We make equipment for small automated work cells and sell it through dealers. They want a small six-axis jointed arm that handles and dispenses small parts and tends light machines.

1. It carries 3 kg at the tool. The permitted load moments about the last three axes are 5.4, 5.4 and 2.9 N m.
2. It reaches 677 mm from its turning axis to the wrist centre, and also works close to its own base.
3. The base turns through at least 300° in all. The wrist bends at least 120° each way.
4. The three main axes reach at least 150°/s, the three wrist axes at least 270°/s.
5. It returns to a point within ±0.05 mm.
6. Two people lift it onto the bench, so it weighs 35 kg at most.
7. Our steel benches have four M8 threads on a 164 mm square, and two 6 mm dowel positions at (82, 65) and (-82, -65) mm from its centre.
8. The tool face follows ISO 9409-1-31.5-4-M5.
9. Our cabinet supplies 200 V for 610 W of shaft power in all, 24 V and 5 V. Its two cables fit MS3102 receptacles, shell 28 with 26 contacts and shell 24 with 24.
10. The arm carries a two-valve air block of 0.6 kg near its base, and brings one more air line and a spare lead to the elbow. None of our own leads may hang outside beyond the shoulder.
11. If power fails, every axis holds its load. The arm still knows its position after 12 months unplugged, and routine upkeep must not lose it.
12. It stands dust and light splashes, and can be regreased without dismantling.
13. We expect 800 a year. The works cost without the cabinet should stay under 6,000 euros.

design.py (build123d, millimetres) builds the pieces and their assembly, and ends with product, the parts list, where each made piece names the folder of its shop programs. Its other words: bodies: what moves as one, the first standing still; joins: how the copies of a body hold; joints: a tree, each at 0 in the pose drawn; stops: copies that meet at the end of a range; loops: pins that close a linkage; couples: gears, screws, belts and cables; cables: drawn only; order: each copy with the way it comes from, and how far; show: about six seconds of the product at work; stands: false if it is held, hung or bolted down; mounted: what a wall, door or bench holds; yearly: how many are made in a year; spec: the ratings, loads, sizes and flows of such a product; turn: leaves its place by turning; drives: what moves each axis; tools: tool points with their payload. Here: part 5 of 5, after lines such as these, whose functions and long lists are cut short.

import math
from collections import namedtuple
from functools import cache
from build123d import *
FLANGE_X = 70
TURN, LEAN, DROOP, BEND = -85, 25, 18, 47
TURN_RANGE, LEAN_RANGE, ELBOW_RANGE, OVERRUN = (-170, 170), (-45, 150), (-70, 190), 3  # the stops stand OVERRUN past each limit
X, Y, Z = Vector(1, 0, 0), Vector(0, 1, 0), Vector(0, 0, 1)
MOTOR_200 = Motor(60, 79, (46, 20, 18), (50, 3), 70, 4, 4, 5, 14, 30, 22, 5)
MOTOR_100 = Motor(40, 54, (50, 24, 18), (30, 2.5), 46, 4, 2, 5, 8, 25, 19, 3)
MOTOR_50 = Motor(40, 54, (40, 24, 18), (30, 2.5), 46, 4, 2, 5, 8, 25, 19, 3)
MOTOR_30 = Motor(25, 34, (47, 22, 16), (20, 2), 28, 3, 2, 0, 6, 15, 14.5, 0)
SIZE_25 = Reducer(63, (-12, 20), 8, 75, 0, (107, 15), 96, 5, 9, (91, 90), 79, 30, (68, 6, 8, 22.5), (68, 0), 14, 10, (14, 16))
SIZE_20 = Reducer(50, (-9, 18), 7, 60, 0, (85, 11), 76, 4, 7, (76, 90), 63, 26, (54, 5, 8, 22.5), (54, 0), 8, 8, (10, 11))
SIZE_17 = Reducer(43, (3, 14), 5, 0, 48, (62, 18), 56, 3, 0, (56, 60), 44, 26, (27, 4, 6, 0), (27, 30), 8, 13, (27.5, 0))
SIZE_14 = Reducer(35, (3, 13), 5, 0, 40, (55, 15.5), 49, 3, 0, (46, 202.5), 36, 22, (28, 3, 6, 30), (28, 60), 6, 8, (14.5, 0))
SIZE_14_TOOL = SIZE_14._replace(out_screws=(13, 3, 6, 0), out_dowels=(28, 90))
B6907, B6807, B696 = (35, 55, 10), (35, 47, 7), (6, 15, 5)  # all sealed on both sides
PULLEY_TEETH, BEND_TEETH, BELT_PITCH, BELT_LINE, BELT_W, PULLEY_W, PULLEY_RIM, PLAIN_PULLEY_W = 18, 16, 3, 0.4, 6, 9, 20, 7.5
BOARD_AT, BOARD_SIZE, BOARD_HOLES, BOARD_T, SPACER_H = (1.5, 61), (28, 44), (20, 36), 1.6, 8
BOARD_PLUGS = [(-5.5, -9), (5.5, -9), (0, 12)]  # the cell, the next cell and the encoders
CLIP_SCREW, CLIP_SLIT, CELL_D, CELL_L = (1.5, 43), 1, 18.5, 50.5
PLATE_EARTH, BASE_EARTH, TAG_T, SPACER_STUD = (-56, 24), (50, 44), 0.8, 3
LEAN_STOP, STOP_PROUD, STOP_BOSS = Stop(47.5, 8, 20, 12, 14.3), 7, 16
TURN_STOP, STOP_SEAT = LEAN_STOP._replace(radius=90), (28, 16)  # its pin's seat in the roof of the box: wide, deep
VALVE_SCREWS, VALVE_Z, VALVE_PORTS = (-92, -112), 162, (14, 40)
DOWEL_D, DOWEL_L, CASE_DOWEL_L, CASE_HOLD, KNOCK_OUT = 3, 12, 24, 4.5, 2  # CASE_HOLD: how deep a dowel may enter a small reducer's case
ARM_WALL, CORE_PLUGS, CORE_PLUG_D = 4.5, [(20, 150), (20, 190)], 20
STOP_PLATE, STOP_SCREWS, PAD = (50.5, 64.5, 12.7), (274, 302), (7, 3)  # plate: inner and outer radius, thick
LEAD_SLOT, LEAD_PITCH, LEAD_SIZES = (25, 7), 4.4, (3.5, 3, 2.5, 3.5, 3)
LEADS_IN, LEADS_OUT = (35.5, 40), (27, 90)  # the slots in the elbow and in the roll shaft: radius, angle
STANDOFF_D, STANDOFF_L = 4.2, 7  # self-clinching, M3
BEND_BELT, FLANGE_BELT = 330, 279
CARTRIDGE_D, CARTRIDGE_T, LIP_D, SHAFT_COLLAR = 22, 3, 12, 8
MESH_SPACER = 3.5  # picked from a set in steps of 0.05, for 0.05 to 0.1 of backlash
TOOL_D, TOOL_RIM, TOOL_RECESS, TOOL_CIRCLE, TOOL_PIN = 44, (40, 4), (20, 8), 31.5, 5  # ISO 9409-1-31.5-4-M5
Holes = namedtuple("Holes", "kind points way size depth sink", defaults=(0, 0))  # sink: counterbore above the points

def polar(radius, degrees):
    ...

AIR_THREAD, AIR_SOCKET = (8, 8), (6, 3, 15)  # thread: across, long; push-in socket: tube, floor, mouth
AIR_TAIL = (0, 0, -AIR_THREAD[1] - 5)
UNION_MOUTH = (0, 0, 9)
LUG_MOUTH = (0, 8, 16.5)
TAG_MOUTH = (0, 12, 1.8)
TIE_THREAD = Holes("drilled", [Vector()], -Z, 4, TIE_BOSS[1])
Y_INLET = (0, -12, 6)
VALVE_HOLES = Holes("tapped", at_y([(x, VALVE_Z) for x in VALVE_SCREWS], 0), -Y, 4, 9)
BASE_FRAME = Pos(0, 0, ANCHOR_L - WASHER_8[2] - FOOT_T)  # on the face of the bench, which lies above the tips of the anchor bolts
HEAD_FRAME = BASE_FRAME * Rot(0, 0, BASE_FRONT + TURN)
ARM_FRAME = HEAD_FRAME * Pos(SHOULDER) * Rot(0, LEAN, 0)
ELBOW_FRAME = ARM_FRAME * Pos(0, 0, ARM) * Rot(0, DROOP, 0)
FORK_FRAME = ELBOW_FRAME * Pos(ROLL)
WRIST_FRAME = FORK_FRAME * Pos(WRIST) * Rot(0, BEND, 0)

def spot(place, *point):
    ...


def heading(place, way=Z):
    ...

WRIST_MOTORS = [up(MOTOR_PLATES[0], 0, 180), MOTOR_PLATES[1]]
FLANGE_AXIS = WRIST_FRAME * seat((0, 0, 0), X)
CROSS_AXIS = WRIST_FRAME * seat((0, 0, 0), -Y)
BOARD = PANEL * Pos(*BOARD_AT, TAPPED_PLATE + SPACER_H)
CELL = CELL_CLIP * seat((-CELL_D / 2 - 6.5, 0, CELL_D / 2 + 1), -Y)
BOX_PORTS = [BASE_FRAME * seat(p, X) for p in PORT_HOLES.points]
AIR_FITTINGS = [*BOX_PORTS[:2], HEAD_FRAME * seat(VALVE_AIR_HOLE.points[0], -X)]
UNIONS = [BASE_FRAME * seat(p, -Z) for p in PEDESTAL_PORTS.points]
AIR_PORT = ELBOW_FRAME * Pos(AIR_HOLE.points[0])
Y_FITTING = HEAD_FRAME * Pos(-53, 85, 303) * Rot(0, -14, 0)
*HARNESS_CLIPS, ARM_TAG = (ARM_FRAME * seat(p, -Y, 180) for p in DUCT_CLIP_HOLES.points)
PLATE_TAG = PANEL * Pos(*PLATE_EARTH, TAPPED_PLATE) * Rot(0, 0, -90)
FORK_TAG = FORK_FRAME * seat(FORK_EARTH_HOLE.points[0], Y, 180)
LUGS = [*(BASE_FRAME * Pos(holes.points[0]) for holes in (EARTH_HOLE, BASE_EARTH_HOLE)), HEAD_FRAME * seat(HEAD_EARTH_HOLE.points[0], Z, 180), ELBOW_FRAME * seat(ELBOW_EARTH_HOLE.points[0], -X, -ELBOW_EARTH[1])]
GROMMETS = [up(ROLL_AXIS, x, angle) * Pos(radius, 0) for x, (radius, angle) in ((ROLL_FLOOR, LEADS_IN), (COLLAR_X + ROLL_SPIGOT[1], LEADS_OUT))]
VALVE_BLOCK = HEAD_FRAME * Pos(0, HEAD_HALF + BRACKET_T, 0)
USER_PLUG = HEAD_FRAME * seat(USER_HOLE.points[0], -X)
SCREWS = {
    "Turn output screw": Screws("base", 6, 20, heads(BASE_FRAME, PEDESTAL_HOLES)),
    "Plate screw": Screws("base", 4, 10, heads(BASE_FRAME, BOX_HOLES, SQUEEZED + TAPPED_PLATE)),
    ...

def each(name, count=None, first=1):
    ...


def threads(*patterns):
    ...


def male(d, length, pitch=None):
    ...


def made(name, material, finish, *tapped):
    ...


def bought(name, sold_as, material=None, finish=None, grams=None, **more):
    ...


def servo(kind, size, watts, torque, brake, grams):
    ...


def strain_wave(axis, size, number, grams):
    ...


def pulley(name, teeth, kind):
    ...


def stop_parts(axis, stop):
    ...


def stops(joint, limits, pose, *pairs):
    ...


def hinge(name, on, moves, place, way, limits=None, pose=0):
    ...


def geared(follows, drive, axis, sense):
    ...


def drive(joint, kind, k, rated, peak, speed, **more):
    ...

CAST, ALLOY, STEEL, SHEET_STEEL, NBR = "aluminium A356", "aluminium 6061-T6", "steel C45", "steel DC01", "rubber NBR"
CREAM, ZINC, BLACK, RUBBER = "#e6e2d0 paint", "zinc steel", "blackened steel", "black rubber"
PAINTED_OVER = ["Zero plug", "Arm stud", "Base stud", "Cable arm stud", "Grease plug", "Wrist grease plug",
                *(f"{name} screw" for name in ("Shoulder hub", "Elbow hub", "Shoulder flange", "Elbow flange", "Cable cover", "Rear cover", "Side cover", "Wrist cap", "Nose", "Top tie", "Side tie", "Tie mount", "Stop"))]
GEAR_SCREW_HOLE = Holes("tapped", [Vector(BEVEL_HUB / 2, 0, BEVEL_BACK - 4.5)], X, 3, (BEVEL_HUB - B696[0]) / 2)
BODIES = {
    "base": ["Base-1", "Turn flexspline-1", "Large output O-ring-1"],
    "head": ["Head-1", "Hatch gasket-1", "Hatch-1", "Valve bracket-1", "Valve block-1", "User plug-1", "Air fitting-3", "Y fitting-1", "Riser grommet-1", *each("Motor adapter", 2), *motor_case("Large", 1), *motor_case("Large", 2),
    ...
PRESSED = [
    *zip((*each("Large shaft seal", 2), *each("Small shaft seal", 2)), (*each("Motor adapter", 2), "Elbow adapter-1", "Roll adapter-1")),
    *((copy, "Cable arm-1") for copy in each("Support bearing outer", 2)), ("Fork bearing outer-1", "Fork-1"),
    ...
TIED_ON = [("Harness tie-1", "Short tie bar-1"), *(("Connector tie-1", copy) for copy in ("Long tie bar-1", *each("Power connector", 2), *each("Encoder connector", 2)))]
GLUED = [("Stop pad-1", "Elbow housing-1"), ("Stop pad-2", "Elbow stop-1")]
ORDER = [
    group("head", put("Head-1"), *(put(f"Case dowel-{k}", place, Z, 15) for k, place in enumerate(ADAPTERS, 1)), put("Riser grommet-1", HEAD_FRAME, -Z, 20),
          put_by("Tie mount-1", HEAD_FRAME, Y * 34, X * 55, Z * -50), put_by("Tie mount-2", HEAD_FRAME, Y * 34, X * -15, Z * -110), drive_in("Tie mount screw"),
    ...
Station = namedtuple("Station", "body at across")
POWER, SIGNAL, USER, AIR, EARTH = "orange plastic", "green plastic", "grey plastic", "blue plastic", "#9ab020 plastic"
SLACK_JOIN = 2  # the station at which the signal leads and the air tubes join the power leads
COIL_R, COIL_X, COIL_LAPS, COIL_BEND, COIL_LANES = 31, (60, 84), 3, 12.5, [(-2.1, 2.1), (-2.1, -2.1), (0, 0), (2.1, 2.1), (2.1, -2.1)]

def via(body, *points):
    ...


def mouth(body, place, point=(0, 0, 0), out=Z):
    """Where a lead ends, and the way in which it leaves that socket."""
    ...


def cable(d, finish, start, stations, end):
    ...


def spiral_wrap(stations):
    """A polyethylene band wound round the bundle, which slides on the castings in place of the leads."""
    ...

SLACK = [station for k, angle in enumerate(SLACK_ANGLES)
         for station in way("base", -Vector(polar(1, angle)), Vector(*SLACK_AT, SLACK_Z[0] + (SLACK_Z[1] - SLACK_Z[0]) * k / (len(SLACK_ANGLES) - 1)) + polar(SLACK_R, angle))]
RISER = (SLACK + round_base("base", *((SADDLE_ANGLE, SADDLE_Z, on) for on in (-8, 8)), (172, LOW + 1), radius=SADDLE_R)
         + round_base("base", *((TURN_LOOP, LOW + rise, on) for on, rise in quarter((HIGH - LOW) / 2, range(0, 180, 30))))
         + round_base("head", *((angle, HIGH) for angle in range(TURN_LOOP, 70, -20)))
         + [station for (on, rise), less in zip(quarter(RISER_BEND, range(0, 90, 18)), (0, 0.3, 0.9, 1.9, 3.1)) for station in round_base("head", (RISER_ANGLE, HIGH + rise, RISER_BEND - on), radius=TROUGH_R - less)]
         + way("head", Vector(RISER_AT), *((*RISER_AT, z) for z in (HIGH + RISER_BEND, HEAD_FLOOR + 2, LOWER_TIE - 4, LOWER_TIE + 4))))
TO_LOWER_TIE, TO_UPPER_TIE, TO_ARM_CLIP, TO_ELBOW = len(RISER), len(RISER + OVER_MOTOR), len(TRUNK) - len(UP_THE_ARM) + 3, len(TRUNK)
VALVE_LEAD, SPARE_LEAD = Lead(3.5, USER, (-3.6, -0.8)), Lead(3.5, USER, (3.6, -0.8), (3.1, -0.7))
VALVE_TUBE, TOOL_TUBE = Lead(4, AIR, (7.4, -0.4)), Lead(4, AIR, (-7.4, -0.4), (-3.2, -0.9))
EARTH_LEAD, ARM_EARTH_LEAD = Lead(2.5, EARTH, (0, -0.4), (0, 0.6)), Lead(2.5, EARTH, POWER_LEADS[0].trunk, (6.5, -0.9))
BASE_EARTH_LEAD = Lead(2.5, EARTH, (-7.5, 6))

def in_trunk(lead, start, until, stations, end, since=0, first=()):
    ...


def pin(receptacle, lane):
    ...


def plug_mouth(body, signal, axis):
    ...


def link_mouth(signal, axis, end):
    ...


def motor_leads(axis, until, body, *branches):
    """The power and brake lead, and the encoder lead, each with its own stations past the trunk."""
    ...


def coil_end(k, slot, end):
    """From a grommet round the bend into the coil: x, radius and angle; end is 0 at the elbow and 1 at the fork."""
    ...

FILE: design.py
def past_roll(k, finish, start, before, after, end):
    """One of the wrist's five leads: it is gripped in the elbow's wall, coiled, and gripped again in the roll shaft's flange."""
    (dx, dr), entry, leaving, count = COIL_LANES[k], coil_end(k, LEADS_IN, 0), coil_end(k, LEADS_OUT, 1), 8 * COIL_LAPS
    wall, flange = ([Station(body, spot(place, 0, LEAD_PITCH * (k - 2), z), Z) for z in steps] for body, place, steps in zip(("elbow", "forearm"), GROMMETS, ((-13, -9, 0), (-10, -5, 1))))
    first, last = LEADS_IN[1] - 60, LEADS_OUT[1] - 360 * COIL_LAPS + 55
    places = [*entry, *((COIL_X[0] + dx + (COIL_X[1] - COIL_X[0]) * n / count, COIL_R + dr, first + (last - first) * n / count) for n in range(count + 1)), *leaving]
    coil = [Station("elbow" if 2 * n < len(places) else "forearm", spot(FORK_FRAME, x, *polar(r, angle)), Z) for n, (x, r, angle) in enumerate(places)]
    return cable(LEAD_SIZES[k], finish, start, [*via("elbow", *before), *wall, *coil, *flange, *via("forearm", *after)], end)


def wrist_lead(k, signal, axis, *after):
    return past_roll(k, (POWER, SIGNAL)[signal], link_mouth(signal, axis, 1), [], after, plug_mouth("forearm", signal, axis))


def on_board(k, pole):
    return mouth("base", BOARD, (BOARD_PLUGS[k][0] + 1.25 * pole, BOARD_PLUGS[k][1], BOARD_T + 7))


def lug(body, k):
    return mouth(body, LUGS[k], LUG_MOUTH)


def box_tail(k):
    return mouth("base", BOX_PORTS[k], AIR_TAIL, -Z)


POLES = ((-1, "red plastic"), (1, "black plastic"))

# Rails, all from the controller's cabinet through the two receptacles in the base:
#   200 V three-phase from six servo amplifiers: 2.1 A rated and 6.5 A peak (turn, shoulder), 0.9 and 2.8 A (elbow), 0.6 and 2 A (roll), 0.4 and 1.3 A (bend, flange)
#   24 V, 1.5 A in all from six brake outputs, one to each spring-applied brake, so that the pendant can free any axis while the others hold
#   24 V, 0.5 A from the user outputs, for the valves and the elbow's outlet
#   5 V, 1 A for six absolute encoders; 3.6 V from the backup cell, through the junction board, keeps their count with the power off, for 15 months in all
# The brakes hold 88, 118, 41, 12.8, 10.7 and 7.6 N m at the joints. A new cell goes on the board's free socket before the old one comes off, with the power off.
# Power receptacle, 26 pins used: 18 phases, earth, six brake lines and their return; an orange lead to each motor, with U, V, W, earth and the brake's pair
#   (0.5 mm2 for turn and shoulder, 0.25 mm2 for the rest; thin-wall ETFE cores of 1.2 and 0.9 mm in a 0.4 mm polyurethane jacket)
# Signal receptacle, 22 pins used: a green, screened lead to each encoder, with supply, backup and data pairs of 0.08 mm2; a grey lead to the valves, and a spare one parked under the outlet cap
# Earth, brake return, 5 V and backup cores are spliced behind the receptacles; each lead is drawn to one pin
# Earth: 2.5 mm2 from the receptacle to the connector plate, the base and the head, and on to the cable arm, the elbow and the fork, beside each motor's own core;
#   every terminal is toothed and has a screw of its own, on a seat that is masked from the paint. The installer brings a wire to the lug on the foot.
# Each rail has its fuse or breaker in the cabinet. The stop buttons on pendant and cabinet open the amplifiers' contactors and the brake outputs.
# Air, 5 bar: one inlet to the elbow's port, the other to the two valves; their outlets serve the user's tool, which is left off with its hoses
CABLES = [
    *motor_leads(0, TO_LOWER_TIE, "head", [(-49, -34, 148), (-46, -2, 171)], [(-59, -25, 149), (-52, -16, 166)]),
    *motor_leads(1, TO_UPPER_TIE, "head", [(38, -41, 188), (56, -34, 223), (68, -30, 241)], [(44, -25, 196), (55, -25, 208), (72, -28, 231)]),
    *motor_leads(2, TO_ELBOW, "elbow", [(-60, -27, 86), (-80, -11, 78), (-68, -15, 38), (-48, -29, 11)], [(-61, -23, 85), (-81, -31, 73), (-66, -40, 44), (-51, -37, 10)]),
    *motor_leads(3, TO_ELBOW, "elbow", [(-57, -25, 87), (-77, -12, 72), (-59, -23, 33), (-49, -23, 12), (-45, -11, 5), (-46, 1, 9)], [(-54, -27, 77), (-80, -29, 70), (-61, -36, 27), (-55, -31, 12), (-49, -15, 7)]),
    *motor_leads(4, TO_ELBOW, "elbow", [(-48, -30, 84), (-68, 1, 84), (-57, 34, 76)], [(-43, -19, 77), (-52, -1, 85), (-54, 31, 77)]),
    *motor_leads(5, TO_ELBOW, "elbow", [(-48, -27, 81), (-62, 8, 86), (-59, 22, 77)], [(-46, -20, 74), (-55, 1, 80), (-52, 22, 78)]),
    wrist_lead(0, 0, 5, (152, 9, 23)), wrist_lead(1, 1, 5, (145, 4, 27), (162, 8, 22)), wrist_lead(3, 0, 4, (130, -5, 26)), wrist_lead(4, 1, 4, (126, -11, 23)),
    in_trunk(SPARE_LEAD, pin(1, SPARE_LEAD.trunk), TO_ELBOW, via("elbow", (-38, -22, 83), (-12, -5, 76), (6, 3, 74)), mouth("elbow", ELBOW_FRAME, (17, 6, 89), -Z), since=SLACK_JOIN),
    in_trunk(VALVE_LEAD, pin(1, VALVE_LEAD.trunk), TO_UPPER_TIE, via("head", (41, -30, 194), (34, -15, 217)), mouth("head", USER_PLUG, (0, 0, -9), -Z), since=SLACK_JOIN),
    in_trunk(TOOL_TUBE, box_tail(0), TO_ELBOW, via("elbow", (-35, -32, 77), (-14, -33, 84), (-3, -20, 79), (-10, -6, 72), (-31, -4, 70), (-38, -4, 74)), mouth("elbow", AIR_PORT, AIR_TAIL, -Z), since=SLACK_JOIN),
    in_trunk(VALVE_TUBE, box_tail(1), TO_UPPER_TIE, via("head", (44, -30, 201), (47, -9, 214)), mouth("head", AIR_FITTINGS[2], AIR_TAIL, -Z), since=SLACK_JOIN),
    in_trunk(EARTH_LEAD, pin(0, EARTH_LEAD.trunk), TO_LOWER_TIE, via("head", (-62, -25, 151), (-64, -5, 144)), lug("head", 2)),
    in_trunk(EARTH_LEAD, lug("head", 2), TO_ELBOW, via("elbow", (-38, -27, 77), (-7, -16, 84)), lug("elbow", 3), TO_UPPER_TIE - 3, via("head", (-48, -2, 142), (-36, -28, 181))),
    in_trunk(ARM_EARTH_LEAD, lug("head", 2), TO_ARM_CLIP, via("cable arm", (13, -78, 132)), mouth("cable arm", ARM_TAG, TAG_MOUTH, Y), TO_UPPER_TIE - 3, via("head", (-53, -10, 144), (-35, -34, 168))),
    past_roll(2, EARTH, lug("elbow", 3), [(-5, 2, 76), (3, 24, 69)], [(146, 0, 27), (163, 13, 28), (168, 37, 23), (170, 44, 10)], mouth("forearm", FORK_TAG, TAG_MOUTH, Y)),
    spiral_wrap(RISER[len(SLACK):]),  # from the saddle in the base to the head's lower tie
    cable(2.5, EARTH, pin(0, (2, 9)), via("base", (-36, 116, 36), (-30, 119, 24), (-32, 133, 21)), mouth("base", PLATE_TAG, TAG_MOUTH, Y)),
    in_trunk(BASE_EARTH_LEAD, pin(0, BASE_EARTH_LEAD.trunk), len(SLACK) - 3, via("base", (17, 89, 35), (28, 68, 48), (46, 56, 40)), lug("base", 1)),
    cable(1.5, POLES[0][1], mouth("base", CELL, Z * CELL_L / 2), via("base", (34, 121, 28), (14, 107, 35)), on_board(0, -1)),
    cable(1.5, POLES[1][1], mouth("base", CELL, Z * -CELL_L / 2, -Z), via("base", (-31, 122, 31), (-15, 114, 38)), on_board(0, 1)),
    *(cable(1.5, finish, on_board(2, pole), via("base", (14, 114 + 1.5 * pole, 73)), pin(1, (5 + pole, -7))) for pole, finish in POLES),
    cable(4, "clear", mouth("base", UNIONS[0], UNION_MOUTH), via("base", (-5, -1, 11), (7, 34, 19), (8, 51, 24), (26, 85, 29)), box_tail(2)),  # the turn reducer's grease, in and out
    cable(4, "clear", mouth("base", UNIONS[1], UNION_MOUTH), via("base", (13, 23, 19), (11, 40, 19), (14, 54, 31), (30, 81, 43)), box_tail(3)),
    *(cable(4, USER, mouth("head", USER_PLUG, (0, 0, 92)), via("head", (-125, 5, 222), (-190, y + 32, 185), (-212, y + 54, 160), (-195, y + 60, 140)), mouth("head", VALVE_BLOCK, (-174, y, 160), -Z)) for y in VALVE_PORTS),
    cable(6, "#d8cfa8 plastic", mouth("head", AIR_FITTINGS[2], (0, 0, AIR_SOCKET[2])), via("head", (-33, 20, 235), (-46, 35, 270), (-53, 53, 300)), mouth("head", Y_FITTING, Y_INLET, -Y)),
    *(cable(6, "#d8cfa8 plastic", mouth("head", Y_FITTING, (0, s * 6, -20), -Z), [], mouth("head", VALVE_BLOCK, (-25, y, 177))) for s, y in zip((-1, 1), VALVE_PORTS)),
]

product = {
    "name": "Six-axis robot arm, 3 kg, 677 mm",
    "yearly": 800,
    "pieces": {
        **made("Base", "cast iron", CREAM), **made("Head", CAST, CREAM), **made("Drive arm", CAST, CREAM), **made("Cable arm", CAST, CREAM), **made("Cable cover", CAST, CREAM),
        **made("Elbow housing", CAST, CREAM), **made("Rear cover", CAST, CREAM), **made("Fork", CAST, CREAM), **made("Side cover", CAST, CREAM),
        **made("Wrist body", CAST, CREAM), **made("Wrist cap", CAST, CREAM),
        **made("Motor adapter", ALLOY, CREAM), **made("Elbow adapter", ALLOY, "aluminium"), **made("Roll adapter", ALLOY, "aluminium"), **made("Neck sleeve", ALLOY, CREAM), **made("Nose ring", ALLOY, CREAM),
        **made("Bend cartridge", ALLOY, "aluminium"), **made("Nose cartridge", ALLOY, "aluminium"),
        **made("Support flange", STEEL, CREAM), **made("Roll shaft", STEEL, BLACK), **made("Wrist journal", STEEL, BLACK),
        **made("Input shaft", STEEL, BLACK), **made("Cross shaft", STEEL, BLACK), **made("Tool flange", STEEL, BLACK),
        **made("Connector plate", SHEET_STEEL, CREAM), **made("Hatch", SHEET_STEEL, CREAM), **made("Valve bracket", "stainless steel 304", "stainless steel"),
        **made("Motor plate", SHEET_STEEL, ZINC), **made("Long tie bar", SHEET_STEEL, ZINC), **made("Short tie bar", SHEET_STEEL, ZINC), **made("Elbow stop", "mild steel S235", CREAM),
        **made("Box gasket", NBR, RUBBER), **made("Hatch gasket", NBR, RUBBER), **made("Cable gasket", NBR, RUBBER), **made("Rear gasket", NBR, RUBBER), **made("Side gasket", NBR, RUBBER), **made("Wrist gasket", NBR, RUBBER),
        **made("Junction board", "FR4", "green"),

        **servo("Large", MOTOR_200, 200, 0.64, 0.74, (780, 240, 480, 100)), **servo("Elbow", MOTOR_100, 100, 0.32, 0.34, (350, 100, 290, 60)),
        **servo("Roll", MOTOR_50, 50, 0.16, 0.16, (270, 80, 290, 60)), **servo("Wrist", MOTOR_30, 30, 0.095, 0.095, (150, 40, 80, 25)),
        **strain_wave("Turn", SIZE_25, 25, (720, 620, 160)), **strain_wave("Shoulder", SIZE_25, 25, (720, 620, 160)), **strain_wave("Elbow", SIZE_20, 20, (360, 370, 100)),
        **strain_wave("Roll", SIZE_17, 17, (260, 160, 65)), **strain_wave("Bend", SIZE_14, 14, (160, 80, 45)), **strain_wave("Flange", SIZE_14_TOOL, 14, (160, 80, 45)),

        **bought("Support bearing inner", "ball bearing 6907-2RS 35x55x10", "steel", "steel", 28), **bought("Support bearing outer", "ball bearing 6907-2RS 35x55x10", "steel", "steel", 47),
        **bought("Fork bearing inner", "ball bearing 6807-2RS 35x47x7", "steel", "steel", 11), **bought("Fork bearing outer", "ball bearing 6807-2RS 35x47x7", "steel", "steel", 18),
        **bought("Shaft bearing inner", "ball bearing 696-2RS C3 6x15x5", "steel", "steel"), **bought("Shaft bearing outer", "ball bearing 696-2RS C3 6x15x5", "steel", "steel"),
        **bought("Journal circlip", "circlip DIN 471 35x1.5", "spring steel", BLACK, flexible=True), **bought("Bore circlip", "circlip DIN 472 55x2", "spring steel", BLACK, flexible=True),
        **bought("Cartridge circlip", "circlip DIN 472 15x1", "spring steel", BLACK, flexible=True),
        **bought("Mitre gear", "mitre gear module 0.8, 20 teeth, case-hardened, D-bore 6", "steel", "steel", threads=threads(GEAR_SCREW_HOLE)),
        **bought("Mesh spacer", f"ground spacer {B696[0]}x{SHAFT_COLLAR}x{MESH_SPACER}, from a graded set", "steel", "steel"),

        **pulley("Bend pulley", BEND_TEETH, "plain"), **pulley("Motor pulley", PULLEY_TEETH, "plain"), **pulley("Shaft pulley", PULLEY_TEETH, "flanged"),
        **bought("Bend belt", f"toothed belt HTD {BEND_BELT}-3M-{BELT_W}", "rubber", RUBBER), **bought("Flange belt", f"toothed belt HTD {FLANGE_BELT}-3M-{BELT_W}", "rubber", RUBBER),
        **bought("Large shaft seal", "shaft sealing ring G 14x22x3 NBR", NBR, RUBBER), **bought("Small shaft seal", "shaft sealing ring G 8x15x3 NBR", NBR, RUBBER),
        **bought("Large O-ring", "ORING 75x1.5"), **bought("Elbow O-ring", "ORING 60x1.5"), **bought("Roll O-ring", "ORING 45x1.5"), **bought("Wrist O-ring", "ORING 37x1.5"),
        **bought("Large output O-ring", "ORING 54x1.5"), **bought("Elbow output O-ring", "ORING 42x1.5"),
        **bought("Dowel", f"ISO2338 {DOWEL_D}x{DOWEL_L}"), **bought("Case dowel", f"ISO2338 {DOWEL_D}x{CASE_DOWEL_L}"), **bought("Anchor washer", "ISO7089 M8"),
        **stop_parts("Turn", TURN_STOP), **stop_parts("Shoulder", LEAN_STOP), **bought("Stop pad", f"FOOT {PAD[0]}x{PAD[1]}", finish=RUBBER),
        **bought("Core plug", f"core plug DIN 443 {CORE_PLUG_D}", "steel", CREAM),
        **bought("Grease nipple", "grease nipple DIN 71412 A M6", "steel", ZINC, threads=male(6, 5.5)),
        **bought("Grease inlet", "bulkhead grease nipple M8, 4 mm tube behind", "steel", ZINC, threads=male(*AIR_THREAD)),
        **bought("Grease outlet", "bulkhead grease drain M8 with cap, 4 mm tube behind", "steel", ZINC, threads=male(*AIR_THREAD)),
        **bought("Grease union", "straight union M6 for 4 mm tube", "brass", "nickel", threads=male(6, 6)),

        **bought("Power receptacle", "box receptacle MS3102 28-12P, 26 pins, 250 V 13 A", "aluminium", "aluminium", 95),
        **bought("Signal receptacle", "box receptacle MS3102 24-28PW, 24 pins, keyed W", "aluminium", "aluminium", 75),
        **bought("Board spacer", "hexagon spacer M3x8, male and female", "brass", "brass", threads=male(3, SPACER_STUD) + threads(Holes("tapped", [Z * SPACER_H], Z, 3, 6))),
        **bought("Backup cell", "lithium cell ER18505 3.6 V 4 Ah with leads", "steel", "#5a3c8c plastic", 30),
        **bought("Cell clip", f"nylon P-clip {CELL_D}", "PA6", "white plastic"), **bought("Harness clip", "nylon P-clip 16", "PA6", "white plastic"),
        **bought("Harness saddle", "screw-on saddle with cable tie 4.8", "PA6", "white plastic"), **bought("Tie spacer", f"STANDOFF M3x{STANDOFF_L}", finish=ZINC),
        **bought("Air fitting", "bulkhead air fitting M8, push-in for 6 mm tube, 4 mm tube behind", "brass", "nickel", threads=male(*AIR_THREAD)),
        **bought("Air port", "bulkhead air port M8, 4 mm tube behind", "brass", "nickel", threads=male(*AIR_THREAD)),
        **bought("Earth lug", "ring terminal M5, upright, toothed", "copper", "#c8b020 plastic"), **bought("Earth tag", "ring terminal M4, toothed", "copper", "tin"), **bought("Earth nut", "ISO4032 M4"),
        **bought("User plug", "circular connector M20x1.5, 12 pins, 24 V 2 A, with plug and boot", "PA6", "black plastic", 70, threads=male(20, 9)),
        **bought("Valve block", "two solenoid valves 3/2, normally closed, 24 V 2 W, on a manifold", "aluminium", "#2c2c30 paint", 620, threads=threads(VALVE_HOLES)),
        **bought("Outlet cap", "blanking plug 20", "LDPE", "black plastic"), **bought("Pin plug", f"blanking plug {DOWEL_D}", "LDPE", "black plastic"),
        **bought("Grommet", f"slit cable entry insert {LEAD_SLOT[0]} x {LEAD_SLOT[1]}, for five leads", NBR, RUBBER), **bought("Riser grommet", "push-in bushing 24 x 16", "PA6", "black plastic"),
        **bought("Motor plug", "latching power plug, 6 shrouded poles, 250 V 7 A", "PA6", "white plastic"),
        **bought("Wrist motor plug", "latching power plug, angled, 6 shrouded poles, 250 V 7 A", "PA6", "white plastic"),
        **bought("Encoder plug", "latching signal plug, D-shaped, 7 poles, screened", "PA6", "black plastic"),
        **bought("Wrist encoder plug", "latching signal plug, angled, D-shaped, 7 poles, screened", "PA6", "black plastic"),
        **bought("Power connector", "in-line plug and socket, keyed, 6 poles, 250 V 3 A", "PA6", "white plastic"),
        **bought("Encoder connector", "in-line plug and socket, keyed, 7 poles, screened", "PA6", "black plastic"),
        **bought("Connector tie", "cable tie 3.6 x 140", "PA6", "white plastic", flexible=True), **bought("Harness tie", "cable tie 3.6 x 100", "PA6", "white plastic", flexible=True),
        **bought("Tie mount", "screw-on mount with M4 insert and cable tie 4.8", "PA6", "white plastic", threads=threads(TIE_THREAD)),
        **bought("Y fitting", "push-in Y elbow for 6 mm tube", "PBT-GF30", "black plastic"),
        **{name: {"bought": f"{s.standard} M{s.size}x{s.length}", "finish": CREAM if name in PAINTED_OVER else ZINC} for name, s in SCREWS.items()},
    },
    "bodies": {body: members + [copy for name, s in SCREWS.items() if s.body == body for copy in each(name)] for body, members in BODIES.items()},
    "joins": [[*pair, how] for how, pairs in (("press", PRESSED), ("tie", TIED_ON), ("glue", GLUED), ("clamp", [("Cell clip-1", "Backup cell-1")])) for pair in pairs],
    "joints": [
        hinge("turn", "base", "head", BASE_FRAME, Z, TURN_RANGE, TURN),
        hinge("shoulder", "head", "lower arm", ARM_FRAME, Y, LEAN_RANGE, LEAN),
        hinge("elbow", "lower arm", "elbow", ELBOW_FRAME, -Y, ELBOW_RANGE, -DROOP),
        hinge("roll", "elbow", "forearm", FORK_FRAME, X, (-180, 180)),
        hinge("bend", "forearm", "wrist", WRIST_FRAME, Y, (-135, 135), BEND),
        hinge("flange", "wrist", "flange", FLANGE_AXIS, Z, (-350, 350)),
        hinge("cable arm", "head", "cable arm", ARM_FRAME, Y),
        hinge("turn rotor", "head", "turn rotor", HEAD_FRAME, Z),
        hinge("shoulder rotor", "head", "shoulder rotor", ARM_FRAME, Y),
        hinge("elbow rotor", "elbow", "elbow rotor", ELBOW_FRAME, -Y),
        hinge("roll rotor", "elbow", "roll rotor", FORK_FRAME, X),
        hinge("bend input", "forearm", "bend input", WRIST_FRAME, Y),
        hinge("bend rotor", "forearm", "bend rotor", WRIST_MOTORS[0], Z),
        hinge("flange input", "wrist", "flange input", FLANGE_AXIS, Z),
        hinge("cross shaft", "wrist", "cross shaft", CROSS_AXIS, Z),
        hinge("flange rotor", "forearm", "flange rotor", WRIST_MOTORS[1], Z),
    ],
    "stops": [*stops("turn", TURN_RANGE, TURN, *2 * [("Head-1", "Turn buffer-1")]), *stops("shoulder", LEAN_RANGE, LEAN, *2 * [("Drive arm-1", "Shoulder buffer-1")]),
              *stops("elbow", ELBOW_RANGE, -DROOP, ("Stop pad-1", "Elbow stop-1"), ("Elbow housing-1", "Stop pad-2"))],
    "loops": [{"between": ["cable arm", "elbow"], "at": list(ELBOW_FRAME.position), "axis": list(heading(ELBOW_FRAME, Y))}],
    "couples": [
        geared("turn rotor", "turn", "Turn", 1), geared("shoulder rotor", "shoulder", "Shoulder", -1), geared("elbow rotor", "elbow", "Elbow", 1),
        geared("roll rotor", "roll", "Roll", -1), geared("bend input", "bend", "Bend", -1), geared("flange input", "flange", "Flange", -1),
        {"follows": "bend rotor", "drive": "bend input", "between": ["Bend pulley-1", "Shaft pulley-1"], "belt": "Bend belt-1"},
        {"follows": "cross shaft", "drive": "flange input", "ratio": -1, "between": ["Mitre gear-2", "Mitre gear-1"]},
        {"follows": "flange rotor", "drive": "cross shaft", "between": ["Motor pulley-1", "Shaft pulley-2"], "belt": "Flange belt-1"},  # the bend's own angle adds to this turn
    ],
    # rated and peak: the motor's torque times the whole ratio, within the reducer's own peak; at 70 to 75% efficiency, and 54 to 57% through the wrist's belts, gears and seals
    "drives": [drive("turn", "Large", 1, 57, 160, 210), drive("shoulder", "Large", 2, 76, 176, 170), drive("elbow", "Elbow", 1, 28, 85, 225),
               drive("roll", "Roll", 1, 8.9, 26, 300), drive("bend", "Wrist", 1, 6.1, 18, 300), drive("flange", "Wrist", 2, 4.1, 12, 420, **{"with": "bend"})],
    "tools": [{"on": "Tool flange-1", "at": list(spot(WRIST_FRAME, X * FLANGE_X)), "payload_kg": 3}],
    "cables": CABLES,
    "order": ORDER,
    "show": [
        {"move": {"shoulder": 25, "elbow": 5, "bend": -20}, "seconds": 0.9},
        {"move": {"shoulder": -25, "elbow": 18, "bend": 43}, "seconds": 0.9},
        {"move": {"turn": 175, "flange": 350}, "seconds": 1.4},
        {"move": {"shoulder": 15, "elbow": 45, "roll": 150, "bend": -100}, "seconds": 1.2},
        {"move": {"turn": 0, "shoulder": 0, "elbow": 0, "roll": 0, "bend": 0, "flange": 0}, "seconds": 1.6},
    ],
    "stands": False,
    "mounted": ["Base-1", *each("Anchor bolt")],
    "spec": {"grams": 30000, "volts": 200, "watts": 610, "mates": [["Tool flange-1", f"PCD {TOOL_CIRCLE}"]],
             "loads": [{"joint": "roll", "newton_metres": 5.4}, {"joint": "bend", "newton_metres": 5.4}, {"joint": "flange", "newton_metres": 2.9}]},
}
